Builders of machine control cabinets need an isolating transformer that takes two lines of an industrial supply and feeds contactors, relays and other 230 V control gear. It must keep that circuit separate from the supply, and suit sites whose supply differs a little from 400 V. The product is a single-phase isolation control transformer, open, air-cooled and screwed to the cabinet's plate.

A cabinet fitter connects it with ordinary tools. It then runs continuously for years in 40 °C air and some dust, behind a closed door. The cabinet provides the fuses for both sides. A failed unit is replaced whole.

We expect to sell 10,000 a year. It is a mid-priced catalogue product: cost matters, but not ahead of safety or life.

The maker is a typical firm in electrical winding goods. It has winding, impregnating, painting, welding, machining, press and moulding shops, and an electrical test bay. Its suppliers cover castings, extrusions, sheet metal, turned parts, springs, fasteners, plating, wire, insulation and printed labels.

| Need | Target or limit |
|---|---|
| Rating | 630 VA continuous, 50 Hz |
| Supply | 380, 400 or 420 V, chosen by the fitter |
| Output | 230 V ±5%, no load to full load |
| Losses at full load | 60 W at most |
| Input to output | 12.6 mm creepage (400 V, pollution degree 3); 4 kV test |
| Overall size, width × depth × height | 170 × 150 × 160 mm at most |
| Mass | 11 kg at most |
| Cabinet plate | four M6 screws on 122 × 113 mm |
| Field wires | up to 4 mm²; must hold a 60 N pull |
| Earth wire | M4 ring lug |
| Touch protection | IP20 |

## Design

**What 630 VA asks of the iron and copper**

The output current is 630/230 = 2.74 A. With about 48 W of loss, the input draws 678/400 = 1.7 A, or 1.8 A on 380 V. The unit runs continuously in 40 °C air, so heat sets the size.

I take a standard EI 150 outline with a 50 mm centre leg and choose the stack. At 66 mm the leg has 3,300 mm², about 96% of it steel. At 0.95 V per turn and 50 Hz the peak flux density is 0.95/(4.44 × 50 × 0.00317) = 1.35 T, safely below saturation.

- A 50 mm stack needs a third more turns in the same window. Copper loss rises to about 38 W and the total to 55 W. That passes the loss limit, but the surface would run about 78 K above the air.
- An 80 mm stack adds 1.5 kg of steel and takes the unit to 11.2 kg, over the limit.

At 66 mm, roughly 0.07 m² of surface at 11 W/m²K sheds 48 W with a 62 K rise. That puts the surface near 102 °C and leaves room for a hotter coil inside class B's 130 °C.

**Turns and voltage**

The primary has 442 turns of 0.9 mm wire, tapped at 400 and 421. Each supply voltage then gives the same 0.95 V per turn. The secondary has 252 turns of 1.18 mm wire, which gives 239 V unloaded. The windings come to about 3.1 and 1.3 Ω cold. Warm, they drop nearly 9 V at full load, leaving about 231 V. Current density is 2.8 A/mm² in the primary and 2.5 A/mm² in the secondary.

Warm copper loses (1.7² × 3.1 + 2.74² × 1.3) × 1.3 = 24 W. About 7.2 kg of M400-50A steel at 3.2 W/kg loses 23 W. I allow 48 W in all.

**Keeping the supply out of the control circuit**

The windings could sit side by side with a partition, which isolates them simply. But leakage reactance, seen from the output, would be about 9 Ω. At 2.74 A that is some 25 V, and a contactor pulling in draws far more, at a poor power factor. Wound one over the other, the reactance is about 0.8 Ω, so I choose that.

Insulation then has to come from tape. A 0.6 mm polyester barrier runs from flange to flange between the windings. Tape margins 6.5 mm wide fill both ends of each winding. The surface path round the barrier's end is 6.5 + 0.6 + 6.5 = 13.6 mm. Margins of 6 mm would give 12.6 mm, the bare limit, and one stray turn would break it. Leads cross the upper margins in 4 kV sleeving.

Both windings have an even number of layers, eight and six, so they start and finish at the upper flange, next to the terminals. With a 0.5 mm outer wrap, the coil clears the outer legs by 4 mm.

**A core that closes round a finished coil**

Interleaved sheets would give a smaller magnetising current, but they must be threaded through the coil a few at a time. I stack the E and the I separately and butt them. A 0.05 mm gap at each joint costs about 107 ampere-turns, or 0.25 A peak in 421 turns, which is acceptable.

Through-bolts and brackets would need insulating from the sheets. Instead, two TIG seams join E and I in grooves on the outer faces. Welds short the sheets together, but the flux between the two outer faces sums to zero: all of it rises in the centre leg and half returns down each side. The seams therefore carry no driven loop current.

**The foot**

The M6 pattern is 113 mm deep and the stack only 66 mm, so a foot has to reach beyond the core. It is pressed from 2.28 mm DC01 steel. Its deck is raised 2.5 mm, which keeps the welds off the cabinet's plate. At the waist it narrows to 140 mm, so its edges end under the core's rounded corners and leave a place for the weld. The front slots are open and slide onto screws already in the plate. The foot is painted with the core, because zinc would spoil the welds.

**The bobbin also carries the terminals**

The bobbin is moulded in flame-retardant PA6-GF30. Its bore is 0.5 mm over the leg at its waist and opens with half a degree of draft. Eight crush ribs bite 0.04 mm a side to hold it until the resin sets. A wall 24.5 mm high stands between the terminals and the core, with a rail in front of it.

**Terminals safe to touch**

Wire hooked under a screw head is cheap, but leaves live metal exposed. I use a rising cage: an M3 screw stands on a fixed brass bar and draws a steel cage up, squeezing the wire beneath the bar. At 0.5 N·m the force is about 0.5/(0.2 × 0.003) = 830 N. With friction of 0.2 on two faces the wire holds some 330 N, against a 60 N pull. That is the clamp alone: the housing's hooks on the rail must be worked out for the same pull, warm.

The screw opens the cage about 4 mm, and the funnel narrows to 3 mm wide, enough for a 4 mm² conductor. The bar's section is 3.5 mm², so it barely warms.

Three identical two-pole PA6 housings snap onto the rail: two for the input and, after a 15 mm gap, one for the output. A six-pole block would fix the number of taps in the tool.

**Earth**

A brass angle 1.9 mm thick is screwed to a bare seat on the I stack, and a half-sheared peg stops it turning. Its M4 × 12 screw bites about 9 mm into the sheets. The welds carry the earth on to the foot.

**Making and assembling it**

At 10,000 a year, press and mould tools pay. Foot, sheets, bars, cages and earth tab are stamped. Bobbin and housings are moulded, with draft and slides. Terminal screws are cold headed. M4 screws, washers and lead sleeving are bought.

1. Weld the E stack to the foot.
2. Wind the coil with its tapes, and press it over the centre leg.
3. Weld on the I stack, mask the terminal and earth seats, then dip, bake and paint the whole unit. The resin seals the coil and stops hum.
4. Put cages and screws up into the housings; push in the bars, which lock them there.
5. Snap on the housings, hook the leads into the bars' forks and solder them.
6. Fit the earth tab, test, and label.

**Check against the brief**

| Target | Verdict |
|---|---|
| 630 VA continuous in 40 °C air | To be tested; surface estimated at 102 °C |
| Years of continuous running | Not shown: the coil's hottest spot must be measured, and the ageing of enamel, tapes, resin and PA6 parts worked out at that heat |
| Three supply voltages | Met, by taps |
| 230 V ±5% | Met by calculation at the nominal supply voltages: 239 V unloaded, 231 V loaded. A supply 1% high takes the unloaded output just past the 241.5 V limit. A supply between two taps belongs on the higher one: 410 V on the 420 V tap gives 234 V unloaded and about 225 V loaded |
| Losses, 60 W | To be tested; estimated 48 W |
| Creepage, 12.6 mm | Met: 13.6 mm |
| 4 kV | To be tested on every unit |
| Size | Met: 150 × 133 × 142 mm |
| Mass | Met: 9.7 kg |
| M6 on 122 × 113 mm | Met, 7 mm slots |
| 4 mm² wire, 60 N | Size met; pull to be tested |
| M4 earth lug | Met: an M4 × 8 screw in the tab's tapped collar clamps it |
| IP20 | To be tested with the standard finger: openings within reach are at most 5.4 mm across their narrow side, but the bars' tails lie only 4.7 mm below the top |
| Cost | Not costed; parts and labour must be added up before release |

These weak spots remain, and the work they name must be done before release:

- **Short circuit.** The unit is not short-circuit proof. A fault draws about 90 A and heats the secondary by some 34 K a second, so the cabinet's fuses must clear it quickly. Their type and rating for each side must be worked out, with overload and the switching-on surge in mind, and printed on the rating label.
- **Taps.** Unused taps are live. The input marker must say so; its print isn't in the model yet.
- **Margins.** The creepage depends on careful margin winding. The primary's fullest layers have 56 turns of wire, up to 0.99 mm thick over the enamel. With one more width for the slant of the turns, they take 57 × 0.99 = 56.4 mm of the 56.5 mm between the margins. A trial winding must show that the turns fit their layers.
- **Soldering.** PA6 melts near 220 °C, so soldering inside the housing must be brief. A trial must set the longest safe time.
- **Fixing.** The earth tab's edge is only 3.5 mm behind the axis of the left front fixing screw. That screw takes a slim driver or a spanner, not a socket.

**Unnamed fuses**

The model that follows doesn't have the fuse data I ask for above. Until it does, the cabinet's builder can't choose safe fuses, and that need is missed. It holds up release, since a fire could follow.

design.py (build123d, millimetres) builds the pieces and their assembly, and ends with product, the parts list, where each made piece names the folder of its shop programs. Its other words: bodies: what moves as one, the first standing still; joins: how the copies of a body hold; joints: a tree, each at 0 in the pose drawn; stops: copies that meet at the end of a range; couples: gears, screws, belts and cables; order: each copy with the way it comes from, and how far; show: about six seconds of the product at work; comes_out: pulls right out; part_of: the larger machine; in_place: wound, tied or threaded where it sits; yearly: how many are made in a year; spec: the ratings, loads, sizes and flows of such a product; tools: tool points with their payload; harnesses: wires and cables with their ends, holds and runs, cut to length.

FILE: design.py
"""Single-phase isolating control transformer: 630 VA, 380/400/420 V to 230 V."""
from math import ceil, pi, radians, sqrt, tan

from build123d import *


DRAFT = 0.5
SLOPE = tan(radians(DRAFT))

# Rating and windings: 1.35 T in the tongue at 50 Hz. It has no fuse of its own: the cabinet fuses both sides.
VA, INPUT_VOLTS, OUTPUT_VOLTS, HZ = 630, 400, 230, 50
VOLTS_PER_TURN = 0.95
PRIMARY_TAPS, PRIMARY_WIRE, PRIMARY_AMPS = (400, 421, 442), 0.9, 1.8  # turns for 380, 400 and 420 V
SECONDARY_TURNS, SECONDARY_WIRE = 252, 1.18  # 4% over, for the drop under load
SECONDARY_AMPS = round(VA / OUTPUT_VOLTS, 2)

# Core: EI 150 to IEC 60740
CORE_W, STACK, LAMINATION = 150, 66, 0.5
TONGUE, YOKE, WINDOW_H = CORE_W / 3, CORE_W / 6, CORE_W / 2
E_H = YOKE + WINDOW_H
CORE_HOLE, CORE_HOLE_PITCH = 8, CORE_W - YOKE
E_CORNER = 6
WELD_GROOVE = 0.8  # drawn without its bead

# Foot, for four M6 screws; its raised deck keeps the welds off the cabinet's plate
FOOT_D, FOOT_T, FOOT_CORNER = 133, 2.28, 2  # 13 gauge sheet
DECK_D, DECK_RISE, RAMP_ANGLE, FOOT_BEND = 69, 2.5, 15, 2
RAMP_RUN = DECK_RISE / tan(radians(RAMP_ANGLE))
WAIST_W, WAIST_D = 140, 93
FIXING_X, FIXING_Y, FIXING_W = 122, 113, 7
REAR_SLOT_L = 11
OPENING_W, OPENING_D, OPENING_X, OPENING_Y = 12, 17, 52, 76

# Bobbin: EI bobbin, the waist of its bore 0.3 to 1 over tongue and stack
BOBBIN_H, BORE_PLAY = 74.5, 0.5
CRUSH_W, CRUSH_L, CRUSH_PITCH, CRUSH = 1.2, 50, 30, 0.04  # crush ribs wedge the bore on the tongue for the dip
TUBE_W, TUBE_D, TUBE_CORNER = 54.6, 70.6, 2.5
FLANGE_W, FLANGE_D, TOP_FLANGE_D, FLANGE_T, FLANGE_CORNER = 98, 130, 125, 2.5, 14
LEDGE_W, LEDGE_H, LEDGE_T = 91, 24.5, 1.6
RAIL_Y, RAIL_TOP, RAIL_H, RAIL_T = 39.5, 22.7, 10, 1.6
RIB_PITCH, RIB_COUNT, RIB_T, LOW_RIB_T = 15, 6, 2, 1.4
RIB_Y = (TUBE_D - LEDGE_T) / 2
STOP_Y, STOP_D, STOP_H, STOP_LEAD = 44, 3.5, 3, 0.5  # holds a terminal's foot against tilting
LEAD_SLOT_W = 3

# Coil sections: width, depth, radius of the bowed faces, corner radius
# Both have an even number of layers, so that they start and finish at the upper flange.
PRIMARY_SECTION = (72.6, 94, 150, 11.5)  # 8 layers of 56 turns on film build 8.3, and the taps cross them in the bow
SECONDARY_SECTION = (91, 113, 120, 20)  # 6 layers of 42 turns on film build 8
BARRIER_T, WRAP_T, MARGIN_H = 0.6, 0.5, 6.5  # creepage round the barrier is 13.6; the limit is 12.6, twice the basic 6.3
SLEEVE_ROOM = 3  # where a margin is laid over a sleeved lead
COIL_H = BOBBIN_H - 2 * FLANGE_T
WINDING_H = COIL_H - 2 * MARGIN_H

# Terminal housing: y from its front face, z from its underside
HOUSING_W, HOUSING_D, HOUSING_H, WALL = RIB_PITCH, 26, 34.5, 1.1
POLE_PITCH, SCREW_Y, DRIVER_HOLE, LIP_T = 7.2, 9.5, 3.7, 1.4
STEP_D, STEP_H = 1.2, 2
POCKET_W, POCKET_D, POCKET_CORNER = 5.2, 6.2, 0.4
MOUTH_W, MOUTH_H, MOUTH_Z, MOUTH_CORNER = 4.8, 9, 13.5, 0.3
THROAT_W, THROAT_Y, THROAT_CORNER = 3, 3, 0.6  # its upper corners are the ledges under the bar's nose
WELL_W, WELL_D, WELL_Y = 5.4, 9.4, 19.8
CHANNEL_W, CHANNEL_D, CHANNEL_Y, CHANNEL_LEAD = 5, 7, 18.8, 1.5  # open toward the rail, flared below
GROOVE_Y, GROOVE_Z, RAIL_PLAY = 22.5, 20, 0.05  # the seat follows the draft of the bobbin's rail, rib and stop
HOOK_T, HOOK_H, PLAY = 1.7, 12.7, 0.1
BARB_W, BARB_D, BARB_LAND, BARB_WINDOW = 4, 0.75, 0.5, (4.6, 1.9)
BARB_ROOM = 0.3  # between the latched barbs and the rail
BARB_Z, SEAT_H = GROOVE_Z - RAIL_H - BARB_ROOM, RAIL_TOP - GROOVE_Z
CATCH_D, CATCH_L = 0.6, 3  # a ramp on the well's outer wall, which snaps behind the bar's tail

# Clamp for wire up to 4 mm2, IEC 60999
BAR_W, BAR_T, BAR_Z, NOSE_Y, BAR_BEND = 2.9, 1.21, 21, 3.6, 1.2
TAIL_Y, TAIL_H, TAIL_W, SHOULDER_ZS = 18, 8.8, 4.9, (3, 5.2)  # it ends out of a finger's reach
FORK_W, FORK_SLOT, FORK_H = 3.9, 1.3, 2.8  # takes the secondary's wire, or both wires of a tap one above the other
OPENING = 4.5
CAGE_W, CAGE_D, CAGE_T, CAGE_BEND, LAP_GAP = 5, 6, 0.91, 0.5, 0.02
CAGE_INSIDE = CAGE_W - 2 * CAGE_T
APRON_W, APRON_H = CAGE_INSIDE - 2 * CAGE_BEND, OPENING + 0.5
RELIEF_D, RELIEF_H = CAGE_T + CAGE_BEND, 1
CORNER_GAP = CAGE_BEND - sqrt(CAGE_BEND ** 2 - (BAR_W - APRON_W) ** 2 / 4)  # the bar's edges stop in the cage's bends
CAGE_H = OPENING + BAR_T + 2 * CORNER_GAP
CAGE_TOP = CAGE_H + 2 * CAGE_T + LAP_GAP
SCREW_D, SCREW_PITCH, SCREW_L = 3, 0.5, 7.5
DOG_D, DOG_L = 2.3, 1  # fully undone, the thread runs out of the cage and this plain point stays in it
HEAD_D, HEAD_H, HEAD_EDGE, SLOT_W, SLOT_H = 4.8, 2, 0.3, 0.7, 0.9

# Earth tab for an M4 ring lug: y from its back, z from its fixing screw
TAB_W, TAB_T, TAB_H, TAB_BEND, TAB_CORNER = 11.5, 1.9, 16, 1.6, 1
SHELF_Z, SHELF_D, CLAMP_Y = 8.5, 20, 14.5
COLLAR_H, TAB_HOLE = 1.5, 4.3
PEG_D, PEG_H, PEG_Z = 2.5, 1.1, -4.8  # keys the tab to the core
EARTH_D, EARTH_PITCH, CLAMP_L = 4, 0.7, 8
FIXING_L = 12  # its thread lies in the bare edges of 18 sheets, and it clamps metal only

# Washers: bore, outside, thickness; spring washers are drawn pressed flat
CLAMP_WASHER, SPRING_WASHER = (4.3, 9, 0.8), (4.3, 9, 1)

# Self-adhesive film
FILM_T, FILM_CORNER = 0.2, 0.5
LABEL, LABEL_Y = (68, 36), 3.5
INPUT_MARKER, OUTPUT_MARKER, MARKER_Y = (29, 5.2), (14, 5.2), 4

# Places in the product
CORE_Z = DECK_RISE + FOOT_T
BOBBIN_Z = CORE_Z + YOKE
COIL_Z = BOBBIN_Z + FLANGE_T
WINDING_Z = COIL_Z + MARGIN_H
WINDING_TOP = WINDING_Z + WINDING_H
I_Z = CORE_Z + E_H
RIB_XS = [(n - (RIB_COUNT - 1) / 2) * RIB_PITCH for n in range(RIB_COUNT)]
HOUSING_XS = [RIB_XS[n] for n in (1, 2, 4)]
HOUSING_Y = -RAIL_Y + RAIL_T / 2 - GROOVE_Y
HOUSING_Z = BOBBIN_Z + BOBBIN_H + SEAT_H
POLE_XS = [x + side * POLE_PITCH / 2 for x in HOUSING_XS for side in (-1, 1)]
INPUT_POLES = 1 + len(PRIMARY_TAPS)
POLE_Y, POLE_Z = HOUSING_Y + SCREW_Y, HOUSING_Z + BAR_Z
WIRE_GAP = OPENING - DOG_L
LEAD_YS = (-36.4, -43.6, -44.4, -44.8, -47.7, -51.3)  # starts leave the first layer, taps and finishes the last
LEAD_LENGTHS = (43.5, 41.5, 41.5, 41.5, 42.5, 44.5)  # from the winding's edge, as trimmed
LEAD_PLACES = list(zip(POLE_XS, LEAD_YS))
EARTH = Vector(-CORE_HOLE_PITCH / 2, -STACK / 2, I_Z + YOKE / 2)
SHELF = EARTH + (0, -CLAMP_Y, SHELF_Z)


def strip_section(points, thickness, radius):
    """A bent strip seen on its edge; the points lie in the middle of its thickness, and the radius is inside."""
    with BuildSketch() as section:
        for side in (Side.LEFT, Side.RIGHT):
            with BuildLine():
                FilletPolyline(*points, radius=radius + thickness / 2)
                offset(amount=thickness / 2, side=side)
            make_face()
    return section.sketch


def make_e_stack():
    with BuildPart() as stack:
        with BuildSketch(Plane.XZ) as sheet:
            Rectangle(CORE_W, E_H, align=(Align.CENTER, Align.MIN))
            fillet(sheet.vertices().group_by(Axis.Y)[0], E_CORNER)
            chamfer(sheet.vertices().group_by(Axis.Y)[-1], WELD_GROOVE)
            with Locations((0, YOKE + WINDOW_H / 2)), GridLocations(TONGUE + YOKE, 0, 2, 1):
                Rectangle(YOKE, WINDOW_H, mode=Mode.SUBTRACT)
            with Locations((0, YOKE / 2)), GridLocations(CORE_HOLE_PITCH, 0, 2, 1):
                Circle(CORE_HOLE / 2, mode=Mode.SUBTRACT)
        extrude(amount=STACK / 2, both=True)
    return stack.part


def stacked_i():
    with BuildPart() as stack:
        with BuildSketch(Plane.XZ) as sheet:
            Rectangle(CORE_W, YOKE, align=(Align.CENTER, Align.MIN))
            chamfer(sheet.vertices().group_by(Axis.Y)[0], WELD_GROOVE)
            with Locations((CORE_HOLE_PITCH / 2, YOKE / 2)):
                Circle(CORE_HOLE / 2, mode=Mode.SUBTRACT)
            with Locations((-CORE_HOLE_PITCH / 2, YOKE / 2)):  # for the earth tab's screw and peg
                Circle((EARTH_D - EARTH_PITCH) / 2, mode=Mode.SUBTRACT)
                with Locations((0, PEG_Z)):
                    Circle((PEG_D + PLAY) / 2, mode=Mode.SUBTRACT)
        extrude(amount=STACK / 2, both=True)
    return stack.part


def make_i_stack():
    sheets = stacked_i()
    with BuildPart() as stack:
        add(sheets)
        with Locations(Plane.XZ.offset(STACK / 2)), Locations((EARTH.X, YOKE / 2)):
            Hole(EARTH_D / 2, FIXING_L)
    return stack.part


def foot_section(depth):
    half = [(DECK_D / 2, DECK_RISE + FOOT_T / 2), (DECK_D / 2 + RAMP_RUN, FOOT_T / 2), (depth / 2, FOOT_T / 2)]
    return Plane.YZ * strip_section([(-y, z) for y, z in reversed(half)] + half, FOOT_T, FOOT_BEND)


def make_foot():
    # painted with the core instead of zinc plated, since zinc spoils its welds
    with BuildPart() as foot:
        extrude(foot_section(FOOT_D), amount=CORE_W / 2, both=True)
        with BuildSketch() as blank:
            Rectangle(CORE_W, FOOT_D)
            with GridLocations(CORE_W, 0, 2, 1):
                Rectangle(CORE_W - WAIST_W, WAIST_D, mode=Mode.SUBTRACT)
            fillet(blank.vertices(), FOOT_CORNER)
            with Locations((0, -FOOT_D / 2)), GridLocations(FIXING_X, 0, 2, 1):
                SlotCenterToCenter(FOOT_D - FIXING_Y, FIXING_W, rotation=90, mode=Mode.SUBTRACT)
            fillet(blank.vertices().group_by(Axis.Y)[0].sort_by(Axis.X)[1:-1], FOOT_CORNER)
            with Locations((0, FIXING_Y / 2)), GridLocations(FIXING_X, 0, 2, 1):
                SlotOverall(REAR_SLOT_L, FIXING_W, rotation=90, mode=Mode.SUBTRACT)
            with GridLocations(OPENING_X, OPENING_Y, 2, 2):
                RectangleRounded(OPENING_W, OPENING_D, FOOT_T / 2, mode=Mode.SUBTRACT)
        extrude(amount=CORE_Z, mode=Mode.INTERSECT)
    return foot.part


def tube_section():
    """The bobbin's tube; its sides are crowned by the draft of the mould's slides."""
    x, y = TUBE_W / 2, TUBE_D / 2
    with BuildSketch() as section:
        Polygon((x, -y), (x + y * SLOPE, 0), (x, y), (-x, y), (-x - y * SLOPE, 0), (-x, -y))
        fillet([v for v in section.vertices() if abs(v.Y) > y / 2], TUBE_CORNER)
    return section.sketch


def coil_section(width, depth, bow, corner, tape=0):
    """A winding lies flat in the core's windows and bows out in front and behind."""
    with BuildSketch() as section:
        Rectangle(width + 2 * tape, 2 * depth)
        for side in (-1, 1):
            with Locations((0, side * (bow - depth / 2))):
                Circle(bow + tape, mode=Mode.INTERSECT)
        fillet(section.vertices(), corner + tape)
    return section.sketch


def rail_ribs():
    """The ribs that carry the rail, before the seats of the terminals are cut from them."""
    with BuildPart() as ribs:
        with BuildSketch(Plane.XY.offset(BOBBIN_H - FLANGE_T / 2)):
            with Locations([(x, RIB_Y) for x in RIB_XS]):
                Trapezoid(RIB_T, STOP_Y + STOP_D - RIB_Y, 90 - DRAFT, align=(Align.CENTER, Align.MIN))
            with Locations((0, RIB_Y)), GridLocations(LEDGE_W - RIB_T, 0, 2, 1):
                Trapezoid(RIB_T, RAIL_Y - RAIL_T / 2 - RIB_Y, 90 - DRAFT, align=(Align.CENTER, Align.MIN))
        extrude(amount=RAIL_TOP + FLANGE_T / 2, taper=DRAFT)
    return ribs.part


def rib_slot(y, height):
    """The width of a slot that fits such a rib at y, so high above the flange."""
    return RIB_T - 2 * SLOPE * (y - RIB_Y + height + FLANGE_T / 2) + RAIL_PLAY


def crush_ribs():
    """Two sharp ribs on each face of the bore, with a lead-in at their ends."""
    across = CRUSH_W * sqrt(2) - 2 * CRUSH
    with BuildPart() as ribs:
        for pitches in ((TONGUE + across, CRUSH_PITCH), (CRUSH_PITCH, STACK + across)):
            with Locations((0, 0, BOBBIN_H / 2)), GridLocations(*pitches, 2, 2):
                Box(CRUSH_W, CRUSH_W, CRUSH_L, rotation=(0, 0, 45))
        chamfer(ribs.edges().filter_by(Plane.XY), CRUSH_W / 3)
    return ribs.part


def make_bobbin():
    root, edge, low_edge = TUBE_D / 2, TOP_FLANGE_D / 2, FLANGE_D / 2
    fall = (edge - root) * SLOPE
    deck = Plane.XY.offset(BOBBIN_H - fall)
    outward, ribs, wedges = (Align.CENTER, Align.MIN), rail_ribs(), crush_ribs()
    face, stop = RAIL_Y - RAIL_H * SLOPE, SEAT_H + STOP_H
    with BuildPart() as bobbin:
        with BuildSketch(Plane.YZ):  # flanges
            Polygon((0, 0), (low_edge, 0), (low_edge, FLANGE_T - low_edge * SLOPE), (0, FLANGE_T), align=None)
            Polygon((0, BOBBIN_H - FLANGE_T), (edge, BOBBIN_H - FLANGE_T + edge * SLOPE), (edge, BOBBIN_H - fall),
                    (root, BOBBIN_H), (0, BOBBIN_H), align=None)
        extrude(amount=FLANGE_W / 2, both=True)
        fillet(bobbin.edges().filter_by(Axis.Z).sort_by(Axis.Y)[-4:], FLANGE_CORNER)
        with BuildSketch(deck):  # lead slots
            with Locations((0, root)), GridLocations(RIB_PITCH, 0, RIB_COUNT - 2, 1), poles():
                Trapezoid(LEAD_SLOT_W, edge - root, 90 + DRAFT, align=outward)
        extrude(amount=FLANGE_T, both=True, mode=Mode.SUBTRACT)
        with BuildSketch(deck), Locations((0, root - LEDGE_T)):  # wall against the yoke
            Rectangle(LEDGE_W, LEDGE_T, align=outward)
        extrude(amount=LEDGE_H + fall, taper=DRAFT)
        add(ribs)
        with BuildSketch(Plane.YZ), Locations((0, BOBBIN_H)):  # the terminals' seats, between rail and stops
            Polygon((face + GROOVE_Z * SLOPE, SEAT_H), (STOP_Y - STOP_H * SLOPE, SEAT_H), (STOP_Y, stop - STOP_LEAD),
                    (STOP_Y + STOP_LEAD, stop), (edge, stop), (edge, RAIL_TOP), (face, RAIL_TOP), align=None)
        extrude(amount=LEDGE_W / 2, both=True, mode=Mode.SUBTRACT)
        with BuildSketch(deck), Locations([(x, root) for x in RIB_XS]):  # low ribs between the slots, on which the terminals stand
            Trapezoid(LOW_RIB_T, edge - root - RIB_T, 90 - DRAFT, align=outward)
        extrude(amount=SEAT_H + fall)
        with BuildSketch(Plane.XY.offset(BOBBIN_H + RAIL_TOP - RAIL_H)), Locations((0, RAIL_Y - RAIL_T)):  # terminal rail
            Rectangle(LEDGE_W, RAIL_T, align=outward)
        extrude(amount=RAIL_H, taper=DRAFT)
        mirror(about=Plane.XZ)
        extrude(tube_section(), amount=BOBBIN_H)
        mouth = BORE_PLAY + BOBBIN_H * SLOPE
        for end in (Plane.XY, downward(BOBBIN_H)):
            with BuildSketch(end):
                Rectangle(TONGUE + mouth, STACK + mouth)
            extrude(amount=BOBBIN_H / 2, taper=DRAFT, mode=Mode.SUBTRACT)
        add(wedges)
    return bobbin.part


def layer(outside, inside, height, leads=()):
    """The room that wire or tape fills; a margin is laid layer by layer with the wire, over the sleeved leads."""
    # the turns and the 0.05 film between their layers are one solid
    with BuildPart() as ring:
        with BuildSketch():
            add(outside)
            add(inside, mode=Mode.SUBTRACT)
            for place in leads:
                with Locations(place):
                    Circle(SLEEVE_ROOM / 2, mode=Mode.SUBTRACT)
        extrude(amount=height)
    return ring.part


def make_primary():
    return layer(coil_section(*PRIMARY_SECTION), tube_section(), WINDING_H)


def make_primary_margin(leads=()):
    return layer(coil_section(*PRIMARY_SECTION), tube_section(), MARGIN_H, leads)


def make_primary_top_margin():
    return make_primary_margin(LEAD_PLACES[:INPUT_POLES])


def make_barrier():
    return layer(coil_section(*PRIMARY_SECTION, BARRIER_T), coil_section(*PRIMARY_SECTION), COIL_H)


def make_secondary():
    return layer(coil_section(*SECONDARY_SECTION), coil_section(*PRIMARY_SECTION, BARRIER_T), WINDING_H)


def make_secondary_margin(leads=()):
    return layer(coil_section(*SECONDARY_SECTION), coil_section(*PRIMARY_SECTION, BARRIER_T), MARGIN_H, leads)


def make_secondary_top_margin():
    return make_secondary_margin(LEAD_PLACES[INPUT_POLES:])


def make_wrap():
    return layer(coil_section(*SECONDARY_SECTION, WRAP_T), coil_section(*SECONDARY_SECTION), COIL_H)


def downward(z):
    """A plane that looks down; its y is the piece's y."""
    return Plane((0, 0, z), x_dir=(-1, 0, 0), z_dir=(0, 0, -1))


def poles(y=0):
    return Locations((-POLE_PITCH / 2, y), (POLE_PITCH / 2, y))


def barb_windows():
    """Openings in the wells' floors, through which the mould forms the tops of the barbs."""
    with BuildPart() as windows:
        with BuildSketch(downward(BAR_Z)), poles(GROOVE_Y):
            Rectangle(*BARB_WINDOW)
        extrude(amount=BAR_Z - BARB_Z, taper=DRAFT)
    return windows.part


def wire_entries():
    """The funnels; their roofs come down to the bars' undersides in front of the noses."""
    floor, pocket_y = BAR_Z - OPENING, SCREW_Y - POCKET_D / 2
    with BuildPart() as entries:
        for y, width, top, corner in ((0, MOUTH_W, MOUTH_Z + MOUTH_H, MOUTH_CORNER),
                                      (THROAT_Y, THROAT_W + PLAY, BAR_Z, THROAT_CORNER), (pocket_y, THROAT_W, BAR_Z, THROAT_CORNER)):
            with BuildSketch(Plane.XZ.offset(-y)) as section:
                with Locations((POLE_PITCH / 2, top)):
                    Rectangle(width, top - MOUTH_Z - (floor - MOUTH_Z) * y / pocket_y, align=(Align.CENTER, Align.MAX))
                chamfer(section.vertices().group_by(Axis.Y)[-1], corner)
        loft(ruled=True)
        mirror(about=Plane.YZ)
    return entries.part


def bar_ways():
    """The bars' slots, and the windows in the back through which they go in."""
    standing, wall_y = (Align.CENTER, Align.MIN), WELL_Y + WELL_D / 2 - 2 * POCKET_CORNER
    with BuildPart() as ways:
        with BuildSketch(Plane.XZ.offset(-NOSE_Y)), poles(BAR_Z):
            Rectangle(BAR_W + PLAY, BAR_T + PLAY, align=standing)
        extrude(amount=NOSE_Y - HOUSING_D)
        with BuildSketch(Plane.XZ.offset(-wall_y)), poles(BAR_Z):
            Rectangle(BAR_W + PLAY, TAIL_H, align=standing)
            with Locations((0, (SHOULDER_ZS[0] + TAIL_H) / 2)):
                Rectangle(TAIL_W + 2 * PLAY, TAIL_H - SHOULDER_ZS[0] + 4 * PLAY)
        extrude(amount=wall_y - HOUSING_D)
    return ways.part


def make_housing():
    crest = RAIL_T - 2 * RAIL_H * SLOPE
    front, back = GROOVE_Y - crest / 2 - RAIL_PLAY, GROOVE_Y + crest / 2
    tip, lean = GROOVE_Z - HOOK_H, HOOK_H * SLOPE
    barb, pocket_y = back + lean - BARB_D, SCREW_Y - POCKET_D / 2
    pole_planes = [Plane.YZ.offset(side * POLE_PITCH / 2) for side in (-1, 1)]
    windows, entries, ways = barb_windows(), wire_entries(), bar_ways()
    with BuildPart() as housing:
        with BuildSketch():
            Rectangle(HOUSING_W, HOUSING_D, align=(Align.CENTER, Align.MIN))
        extrude(amount=HOUSING_H, taper=DRAFT)
        with BuildSketch(Plane.YZ):  # the step in front
            with Locations((0, HOUSING_H)):
                Rectangle(2 * STEP_D, 2 * STEP_H)
            Polygon((front - GROOVE_Z * SLOPE, 0), (HOUSING_D, 0), (HOUSING_D, GROOVE_Z), (back + HOOK_T, GROOVE_Z),
                    (back + HOOK_T - lean, tip), (back + lean, tip), (back, GROOVE_Z), (front, GROOVE_Z), align=None)
        extrude(amount=HOUSING_W, both=True, mode=Mode.SUBTRACT)
        with BuildSketch(Plane.XY.offset(tip)), Locations((0, back + HOOK_T / 2)):  # the hook straddles a rib
            Rectangle(rib_slot(RAIL_Y - RAIL_T - HOOK_T, SEAT_H + tip), HOOK_T + 2 * BARB_D)
        extrude(amount=HOOK_H, taper=DRAFT, mode=Mode.SUBTRACT)
        with BuildSketch(*pole_planes):  # barbs under the rail
            Polygon((back + lean, tip), (back + HOOK_T / 2, BARB_Z), (barb, BARB_Z), (barb, BARB_Z - BARB_LAND), align=None)
        extrude(amount=BARB_W / 2, both=True)
        for plane, y, width, depth, length in (
                (Plane.XY, SCREW_Y, POCKET_W + 2 * (HOUSING_H - LIP_T) * SLOPE,
                 POCKET_D + 2 * (HOUSING_H - LIP_T) * SLOPE, HOUSING_H - LIP_T),  # cage pockets
                (Plane.XY, CHANNEL_Y, CHANNEL_W + 2 * BAR_Z * SLOPE, CHANNEL_D + 2 * BAR_Z * SLOPE, BAR_Z),  # lead channels
                (downward(HOUSING_H), WELL_Y, WELL_W, WELL_D, HOUSING_H - BAR_Z),  # solder wells
                (Plane.XY, pocket_y / 2, POCKET_W, pocket_y - 2 * WALL, MOUTH_Z - WALL),  # coring under
                (downward(HOUSING_H), (pocket_y + STEP_D) / 2, WELL_W, pocket_y - STEP_D - 2 * WALL,
                 HOUSING_H - BAR_Z - BAR_T - WALL)):  # and over the funnels
            with BuildSketch(plane), poles(y):
                RectangleRounded(width, depth, POCKET_CORNER)
            extrude(amount=length, taper=DRAFT, mode=Mode.SUBTRACT)
        with BuildSketch(*pole_planes), Locations((CHANNEL_Y - CHANNEL_D / 2, 0)):  # the channels' flares
            Polygon((-CHANNEL_LEAD, 0), (CHANNEL_LEAD, 0), (0, 4 * CHANNEL_LEAD), align=None)
        extrude(amount=CHANNEL_W / 2 - 2 * POCKET_CORNER, both=True, mode=Mode.SUBTRACT)
        with BuildSketch(), Locations((0, -HOUSING_Y - STOP_Y - STOP_D / 2)):  # notch for the bobbin's stop
            Rectangle(rib_slot(STOP_Y, SEAT_H), STOP_D + RAIL_PLAY)
            Rectangle(POLE_PITCH, (STOP_D + RAIL_PLAY) / 2, align=(Align.CENTER, Align.MIN))
        extrude(amount=STOP_H + 2 * PLAY, taper=DRAFT, mode=Mode.SUBTRACT)
        with BuildSketch(Plane.XY.offset(BAR_Z)):  # catches behind the bars' tails
            with Locations(((POLE_PITCH + WELL_W) / 2, TAIL_Y + BAR_T + PLAY)):
                Polygon((0, 0), (0, CATCH_L), (-CATCH_D, BARB_LAND), (-CATCH_D, 0), align=None)
            mirror(about=Plane.YZ)
        extrude(amount=SHOULDER_ZS[1], dir=(0, 0, 1))
        with Locations((0, 0, HOUSING_H)), poles(SCREW_Y):
            Hole(DRIVER_HOLE / 2, LIP_T)
        add([windows, entries, ways], mode=Mode.SUBTRACT)
    return housing.part


def make_bar():
    """Pushed in from behind until its nose seats and its shoulder snaps past the catch; the lead is hooked into its fork."""
    low, high = SHOULDER_ZS
    middle = TAIL_Y + BAR_T / 2
    section = strip_section([(NOSE_Y, BAR_T / 2), (middle, BAR_T / 2), (middle, low)], BAR_T, BAR_BEND)
    with BuildPart() as bar:
        extrude(Plane.YZ * section, amount=BAR_W / 2, both=True)
        with BuildSketch(Plane.XZ.offset(-TAIL_Y)):
            Polygon((TAIL_W / 2, low), (TAIL_W / 2, high), (FORK_W / 2, TAIL_H),
                    (-FORK_W / 2, TAIL_H), (-TAIL_W / 2, high), (-TAIL_W / 2, low), align=None)
            with Locations((0, TAIL_H)):
                SlotOverall(2 * FORK_H, FORK_SLOT, rotation=90, mode=Mode.SUBTRACT)
        extrude(amount=-BAR_T)
    return bar.part


def make_cage():
    """Folded from strip whose ends lap in the roof; the apron shuts the funnel under the floor as it rises."""
    wall, front, floor = (CAGE_W - CAGE_T) / 2, -CAGE_D / 2, -CAGE_T / 2
    inner, outer = CAGE_H + CAGE_T / 2, CAGE_TOP - CAGE_T / 2
    ring = strip_section([(-APRON_W / 2, inner), (wall, inner), (wall, floor), (-wall, floor), (-wall, outer), (CAGE_W / 2, outer)],
                         CAGE_T, CAGE_BEND)
    apron = strip_section([(0, floor), (front + CAGE_T / 2, floor), (front + CAGE_T / 2, -APRON_H)], CAGE_T, CAGE_BEND)
    with BuildPart() as cage:
        extrude(Plane.XZ * ring, amount=CAGE_D / 2, both=True)
        with Locations((0, front)):
            Box(CAGE_W, 2 * RELIEF_D, 2 * RELIEF_H, mode=Mode.SUBTRACT)
        extrude(Plane.YZ * apron, amount=APRON_W / 2, both=True)
        with Locations((0, 0, CAGE_TOP)):
            Hole(SCREW_D / 2, CAGE_TOP / 2)
    return cage.part


def make_terminal_screw():
    with BuildPart() as screw:
        Cylinder(HEAD_D / 2, HEAD_H, align=(Align.CENTER, Align.CENTER, Align.MIN))
        fillet(screw.edges().sort_by(Axis.Z)[-1], HEAD_EDGE)
        Cylinder(SCREW_D / 2, SCREW_L - DOG_L, align=(Align.CENTER, Align.CENTER, Align.MAX))
        chamfer(screw.edges().sort_by(Axis.Z)[0], SCREW_D / 10)
        Cylinder(DOG_D / 2, SCREW_L, align=(Align.CENTER, Align.CENTER, Align.MAX))
        with Locations((0, 0, HEAD_H)):
            Box(HEAD_D, SLOT_W, 2 * SLOT_H, mode=Mode.SUBTRACT)
    return screw.part


def make_earth_tab():
    """An angle of strip: its leg lies on the core's bare face, and its shelf has a tapped collar."""
    middle = SHELF_Z - TAB_T / 2
    section = strip_section([(-TAB_T / 2, SHELF_Z - TAB_H), (-TAB_T / 2, middle), (-SHELF_D, middle)], TAB_T, TAB_BEND)
    with BuildPart() as tab:
        extrude(Plane.YZ * section, amount=TAB_W / 2, both=True)
        fillet(tab.edges().filter_by(Axis.Y).group_by(Axis.Z)[0] + tab.edges().filter_by(Axis.Z).group_by(Axis.Y)[0], TAB_CORNER)
        with Locations((0, -CLAMP_Y, SHELF_Z)):
            Cylinder((EARTH_D + TAB_T) / 2, TAB_T + COLLAR_H, align=(Align.CENTER, Align.CENTER, Align.MAX))
            Hole(EARTH_D / 2, TAB_T + COLLAR_H)
        with Locations(Plane.XZ.offset(TAB_T)):
            Hole(TAB_HOLE / 2, TAB_T)
        for face, mode in ((0, Mode.ADD), (TAB_T, Mode.SUBTRACT)):  # the half-sheared peg and its pit
            with BuildSketch(Plane.XZ.offset(face)), Locations((0, PEG_Z)):
                Circle(PEG_D / 2)
            extrude(amount=-PEG_H, mode=mode)
    return tab.part


def make_earth_screw(length, head_d=8, head_h=3.1, recess=(4.4, 1, 4)):  # ISO 7045 head
    with BuildPart() as screw:
        Cylinder(head_d / 2, head_h, align=(Align.CENTER, Align.CENTER, Align.MIN))
        fillet(screw.edges().sort_by(Axis.Z)[-1], 0.6 * head_h)
        Cylinder(EARTH_D / 2, length, align=(Align.CENTER, Align.CENTER, Align.MAX))
        chamfer(screw.edges().sort_by(Axis.Z)[0], EARTH_D / 10)
        with Locations((0, 0, head_h)), PolarLocations(0, 2, angular_range=180):
            Box(*recess, mode=Mode.SUBTRACT)
    return screw.part


def make_washer(bore, outside, thickness, square=False):
    with BuildPart() as washer:
        with BuildSketch():
            if square:
                RectangleRounded(outside, outside, thickness)
            else:
                Circle(outside / 2)
            Circle(bore / 2, mode=Mode.SUBTRACT)
        extrude(amount=thickness)
    return washer.part


def make_label(width, depth):
    with BuildPart() as label:
        with BuildSketch():
            RectangleRounded(width, depth, FILM_CORNER)
        extrude(amount=FILM_T)
    return label.part


if __name__ == "__main__":
    housing, bar, cage, screw = make_housing(), make_bar(), make_cage(), make_terminal_screw()
    forward = Rot(90, 0, 0)
    markers = Pos(0, HOUSING_Y + MARKER_Y, HOUSING_Z + HOUSING_H)
    assembly = Compound(children=[
        Location((0, 0, 0)) * make_foot(),  # Foot-1
        Location((0, 0, CORE_Z)) * make_e_stack(),  # E stack-1
        Location((0, 0, I_Z)) * make_i_stack(),  # I stack-1
        Location((0, 0, BOBBIN_Z)) * make_bobbin(),  # Bobbin-1
        Location((0, 0, COIL_Z)) * make_primary_margin(),  # Primary margin-1
        Location((0, 0, WINDING_Z)) * make_primary(),  # Primary winding-1
        Location((0, 0, WINDING_TOP)) * make_primary_top_margin(),  # Primary top margin-1
        Location((0, 0, COIL_Z)) * make_barrier(),  # Barrier-1
        Location((0, 0, COIL_Z)) * make_secondary_margin(),  # Secondary margin-1
        Location((0, 0, WINDING_Z)) * make_secondary(),  # Secondary winding-1
        Location((0, 0, WINDING_TOP)) * make_secondary_top_margin(),  # Secondary top margin-1
        Location((0, 0, COIL_Z)) * make_wrap(),  # Outer wrap-1
        *[Location((x, HOUSING_Y, HOUSING_Z)) * housing for x in HOUSING_XS],  # Terminal housing
        *[Location((x, HOUSING_Y, POLE_Z)) * bar for x in POLE_XS],  # Terminal bar
        *[Location((x, POLE_Y, POLE_Z - WIRE_GAP - CORNER_GAP)) * cage for x in POLE_XS],  # Clamp cage
        *[Location((x, POLE_Y, POLE_Z + BAR_T + SCREW_L)) * screw for x in POLE_XS],  # Terminal screw
        Location(EARTH) * make_earth_tab(),  # Earth tab-1
        Location(EARTH - (0, TAB_T, 0)) * forward * make_washer(*SPRING_WASHER),  # Spring washer-1
        Location(EARTH - (0, TAB_T + SPRING_WASHER[2], 0)) * forward * make_earth_screw(FIXING_L),  # Earth bolt-1
        Location(SHELF) * make_washer(*CLAMP_WASHER, square=True),  # Earth washer-1
        Location(SHELF + (0, 0, CLAMP_WASHER[2])) * make_washer(*SPRING_WASHER),  # Spring washer-2
        Location(SHELF + (0, 0, CLAMP_WASHER[2] + SPRING_WASHER[2])) * make_earth_screw(CLAMP_L),  # Earth screw-1
        Location((0, LABEL_Y, I_Z + YOKE)) * make_label(*LABEL),  # Rating label-1
        Location((sum(HOUSING_XS[:2]) / 2, 0, 0)) * markers * make_label(*INPUT_MARKER),  # Input marker-1
        Location((HOUSING_XS[2], 0, 0)) * markers * make_label(*OUTPUT_MARKER),  # Output marker-1
    ])

POLES = range(1, len(POLE_XS) + 1)
NETS = ("PRI 0V", "PRI 380V", "PRI 400V", "PRI 420V", "SEC 0V", "SEC 230V")
CAGE_RANGE = [WIRE_GAP - OPENING, WIRE_GAP]
UNDONE, SHUT = (360 * lift / SCREW_PITCH for lift in CAGE_RANGE)
EARTH_OUT = 360 * ceil((CLAMP_L - CLAMP_WASHER[2] - SPRING_WASHER[2]) / EARTH_PITCH)
UP, DOWN, FRONT, BACK = [0, 0, 1], [0, 0, -1], [0, -1, 0], [0, 1, 0]
BLACK = "#34353b"


def lead(n):
    """The winding's own wire, in 4 kV silicone-glass sleeving from its turn to the fork of pole n; a tap is a loop, out and back."""
    x, y = LEAD_PLACES[n - 1]
    fork = Vector(x, HOUSING_Y + TAIL_Y, POLE_Z + TAIL_H - FORK_SLOT / 2)
    rise_y = fork.Y + BAR_T + FORK_SLOT
    winding, wire, amps = ("Primary", PRIMARY_WIRE, PRIMARY_AMPS) if n <= INPUT_POLES else ("Secondary", SECONDARY_WIRE, SECONDARY_AMPS)
    # it is brought out long during winding; at this step it is drawn up the well, hooked down into the fork, soldered and trimmed
    return {"name": f"Lead {n}", "after": f"@terminal {(n + 1) // 2}",
            "ends": {"coil": {"on": f"{winding} winding-1", "by": "lead", "at": [x, y, WINDING_TOP], "out": UP, "row": [1, 0, 0], "pitch": wire},
                     "fork": {"on": f"Terminal bar-{n}", "by": "solder", "at": list(fork), "out": [0, 1, -1]}},
            "runs": [{"via": ["coil", LEAD_LENGTHS[n - 1], [x, y, COIL_Z + COIL_H + FLANGE_T / 2], [x, HOUSING_Y + CHANNEL_Y, HOUSING_Z], [x, rise_y, POLE_Z], "fork"],
                      "cover": "sleeve", "dressed": True}],
            "wires": [[NETS[n - 1], f"coil.{k}", "fork.1", f"{pi * wire ** 2 / 4:.2f} mm2 enamelled brown", amps]
                      for k in ((1, 2) if 1 < n < INPUT_POLES else (1,))]}


def terminal(n):
    """Cages and screws go up into the housing; the bars, pushed in from behind, lock them in."""
    pair = (2 * n - 1, 2 * n)
    steps = [{"put": [f"Terminal housing-{n}"]}]
    for k in pair:
        steps += [{"group": f"clamp {k}", "steps": [{"put": [f"Clamp cage-{k}"]},
                                                    {"put": [f"Terminal screw-{k}"], "from": UP, "travel": 5}]},
                  {"put": [f"@clamp {k}"], "from": DOWN, "travel": 40}]
    return {"group": f"terminal {n}", "steps": steps + [{"put": [f"Terminal bar-{k}" for k in pair], "from": BACK, "travel": 25}]}


product = {
    "name": "Single-phase isolating control transformer 630 VA",
    "yearly": 10000,
    "pieces": {
        "Foot": {"folder": "foot", "material": "steel DC01", "finish": f"{BLACK} paint"},
        "E stack": {"folder": "e_stack", "material": "electrical steel M400-50A", "finish": f"{BLACK} paint"},
        "I stack": {"folder": "i_stack", "material": "electrical steel M400-50A", "finish": f"{BLACK} paint"},
        "Bobbin": {"folder": "bobbin", "material": "PA6-GF30 V0", "finish": f"{BLACK} paint"},
        "Primary winding": {"folder": "primary", "material": "copper winding", "finish": "copper"},
        "Secondary winding": {"folder": "secondary", "material": "copper winding", "finish": "copper"},
        # margins and wrap are pale tape that the resin dip blackens
        "Primary margin": {"folder": "primary_margin", "material": "insulation winding", "finish": f"{BLACK} plastic"},
        "Primary top margin": {"folder": "primary_top_margin", "material": "insulation winding", "finish": f"{BLACK} plastic"},
        "Secondary margin": {"folder": "secondary_margin", "material": "insulation winding", "finish": f"{BLACK} plastic"},
        "Secondary top margin": {"folder": "secondary_top_margin", "material": "insulation winding", "finish": f"{BLACK} plastic"},
        "Barrier": {"folder": "barrier", "material": "insulation winding", "finish": "#ddd9a8 plastic"},
        "Outer wrap": {"folder": "wrap", "material": "insulation winding", "finish": f"{BLACK} plastic"},
        "Terminal housing": {"folder": "housing", "material": "PA6 V0", "finish": "#f7901e plastic"},
        "Terminal bar": {"folder": "bar", "material": "brass C260", "finish": "tin"},
        "Clamp cage": {"folder": "cage", "material": "steel DC01", "finish": "zinc steel", "threads": [
            {"male": False, "d": SCREW_D, "pitch": SCREW_PITCH, "from": [0, 0, CAGE_H], "to": [0, 0, CAGE_TOP]}]},
        "Terminal screw": {"folder": "terminal_screw", "material": "bolt steel 23MnB4", "finish": "zinc steel", "threads": [
            {"male": True, "d": SCREW_D, "pitch": SCREW_PITCH, "from": [0, 0, DOG_L - SCREW_L], "to": [0, 0, -1.5 * SCREW_PITCH]}]},
        "Earth tab": {"folder": "earth_tab", "material": "brass C260", "finish": "copper"},
        "Rating label": {"folder": "label", "material": "polyester film", "finish": "#4f9a5c plastic"},
        "Input marker": {"folder": "input_marker", "material": "polyester film", "finish": "white plastic"},
        "Output marker": {"folder": "output_marker", "material": "polyester film", "finish": "white plastic"},
        "Earth screw": {"bought": "ISO7045 M4x8", "finish": "copper"},
        "Earth washer": {"bought": "square terminal washer 4.3 x 9 x 0.8", "material": "brass", "finish": "copper", "grams": 0.45},
        "Earth bolt": {"bought": "ISO7045 M4x12", "finish": "copper"},
        "Spring washer": {"bought": "conical spring washer DIN 6796 M4", "material": "spring steel", "finish": "copper", "grams": 0.38},
    },
    "bodies": {"frame": ["Foot-1"], "earth screw": ["Earth screw-1"],
               **{f"screw {n}": [f"Terminal screw-{n}"] for n in POLES},
               **{f"cage {n}": [f"Clamp cage-{n}"] for n in POLES}},
    "joins": [
        ["E stack-1", "Foot-1", "weld"],  # TIG, along the foot's waist under the core's round corners
        ["I stack-1", "E stack-1", "weld"],  # TIG, in the grooves of the two outer faces only
        *[[f"{a}-1", f"{b}-1", "glue"] for a, b in (  # the resin in which the whole welded unit is dipped and baked
            ("Bobbin", "E stack"), ("Primary margin", "Bobbin"), ("Primary top margin", "Bobbin"), ("Primary winding", "Bobbin"),
            ("Barrier", "Primary winding"), ("Secondary margin", "Barrier"), ("Secondary top margin", "Barrier"),
            ("Secondary winding", "Barrier"), ("Outer wrap", "Secondary winding"))],
        *[[f"Terminal housing-{n}", "Bobbin-1", "snap"] for n in (1, 2, 3)],
        *[[f"Terminal bar-{n}", f"Terminal housing-{(n + 1) // 2}", "snap"] for n in POLES],
        ["Rating label-1", "I stack-1", "glue"], ["Input marker-1", "Terminal housing-1", "glue"],
        ["Input marker-1", "Terminal housing-2", "glue"], ["Output marker-1", "Terminal housing-3", "glue"],
    ],
    "joints": [
        # a terminal screw floats 1.4 between the bar and the housing's lip
        *[{"name": f"screw {n}", "type": "hinge", "on": "frame", "moves": f"screw {n}", "at": [x, POLE_Y, POLE_Z + BAR_T + SCREW_L],
           "axis": DOWN, "range": [UNDONE, SHUT]} for n, x in zip(POLES, POLE_XS)],
        *[{"name": f"cage {n}", "type": "slide", "on": "frame", "moves": f"cage {n}", "at": [x, POLE_Y, POLE_Z],
           "axis": UP, "range": CAGE_RANGE} for n, x in zip(POLES, POLE_XS)],
        {"name": "earth screw", "type": "screw", "on": "frame", "moves": "earth screw", "at": list(SHELF), "axis": UP,
         "pitch": EARTH_PITCH, "range": [0, EARTH_OUT], "comes_out": True},
    ],
    "couples": [{"follows": f"cage {n}", "drive": f"screw {n}", "ratio": SCREW_PITCH / 360,
                 "between": [f"Clamp cage-{n}", f"Terminal screw-{n}"]} for n in POLES],
    "stops": [*[{"joint": f"cage {n}", "at": at, "between": [f"Clamp cage-{n}", f"Terminal bar-{n}"]}
                for n in POLES for at in CAGE_RANGE],
              {"joint": "earth screw", "at": 0, "between": ["Earth screw-1", "Spring washer-2"]}],
    "harnesses": [lead(n) for n in POLES],
    "order": [
        {"put": ["Foot-1"]},
        {"put": ["E stack-1"], "from": UP, "travel": 20},
        {"group": "coil", "steps": [{"put": ["Bobbin-1"]}, *[{"put": [f"{name}-1"], "in_place": "wound"} for name in (
            "Primary margin", "Primary winding", "Primary top margin", "Barrier",  # margins grow with their winding
            "Secondary margin", "Secondary winding", "Secondary top margin", "Outer wrap")]]},
        {"put": ["@coil"], "from": UP, "travel": 90},
        {"put": ["I stack-1"], "from": UP, "travel": 40},
        *[step for n in (1, 2, 3) for step in (terminal(n), {"put": [f"@terminal {n}"], "from": UP, "travel": 30})],
        *[{"put": [copy], "from": FRONT, "travel": 35} for copy in ("Earth tab-1", "Spring washer-1", "Earth bolt-1")],
        *[{"put": [copy], "from": UP, "travel": 20} for copy in ("Earth washer-1", "Spring washer-2", "Earth screw-1")],
        {"put": ["Rating label-1", "Input marker-1", "Output marker-1"], "from": UP, "travel": 20},
    ],
    "show": [{"move": {"earth screw": EARTH_OUT / 2}, "seconds": 1}, {"move": {"earth screw": 0}, "seconds": 1},
             {"move": {"screw 1": SHUT, "screw 3": SHUT}, "seconds": 2}, {"move": {"screw 5": SHUT, "screw 6": SHUT}, "seconds": 2}],
    "part_of": "control cabinet",
    "spec": {"volts": INPUT_VOLTS, "amps": SECONDARY_AMPS, "watts": VA, "hz": HZ, "ka": 0.09, "watts_lost": 48, "cooling": "AN",
             "ip": 20, "grams": 9700, "size": [CORE_W, FOOT_D, 142],
             "loads": [{"joint": "screw 1", "newton_metres": 0.5},
                       *[{"on": "Terminal housing-3", "newtons": 60, "way": way} for way in (FRONT, UP)],  # IEC 60999
                       *[{"on": copy, "newtons": 60, "way": DOWN} for copy in ("Terminal screw-5", "Earth screw-1")]],  # a screwdriver's push
             "mates": [["E stack-1", "EI core 150"], ["Bobbin-1", "EI bobbin 150"], ["Foot-1", "holes 122"], ["Earth tab-1", "M4"]],
             "swap": {"pull": UP, "grip": "I stack-1", "release": "four M6 fixing screws", "live": False, "tools": True}},
}
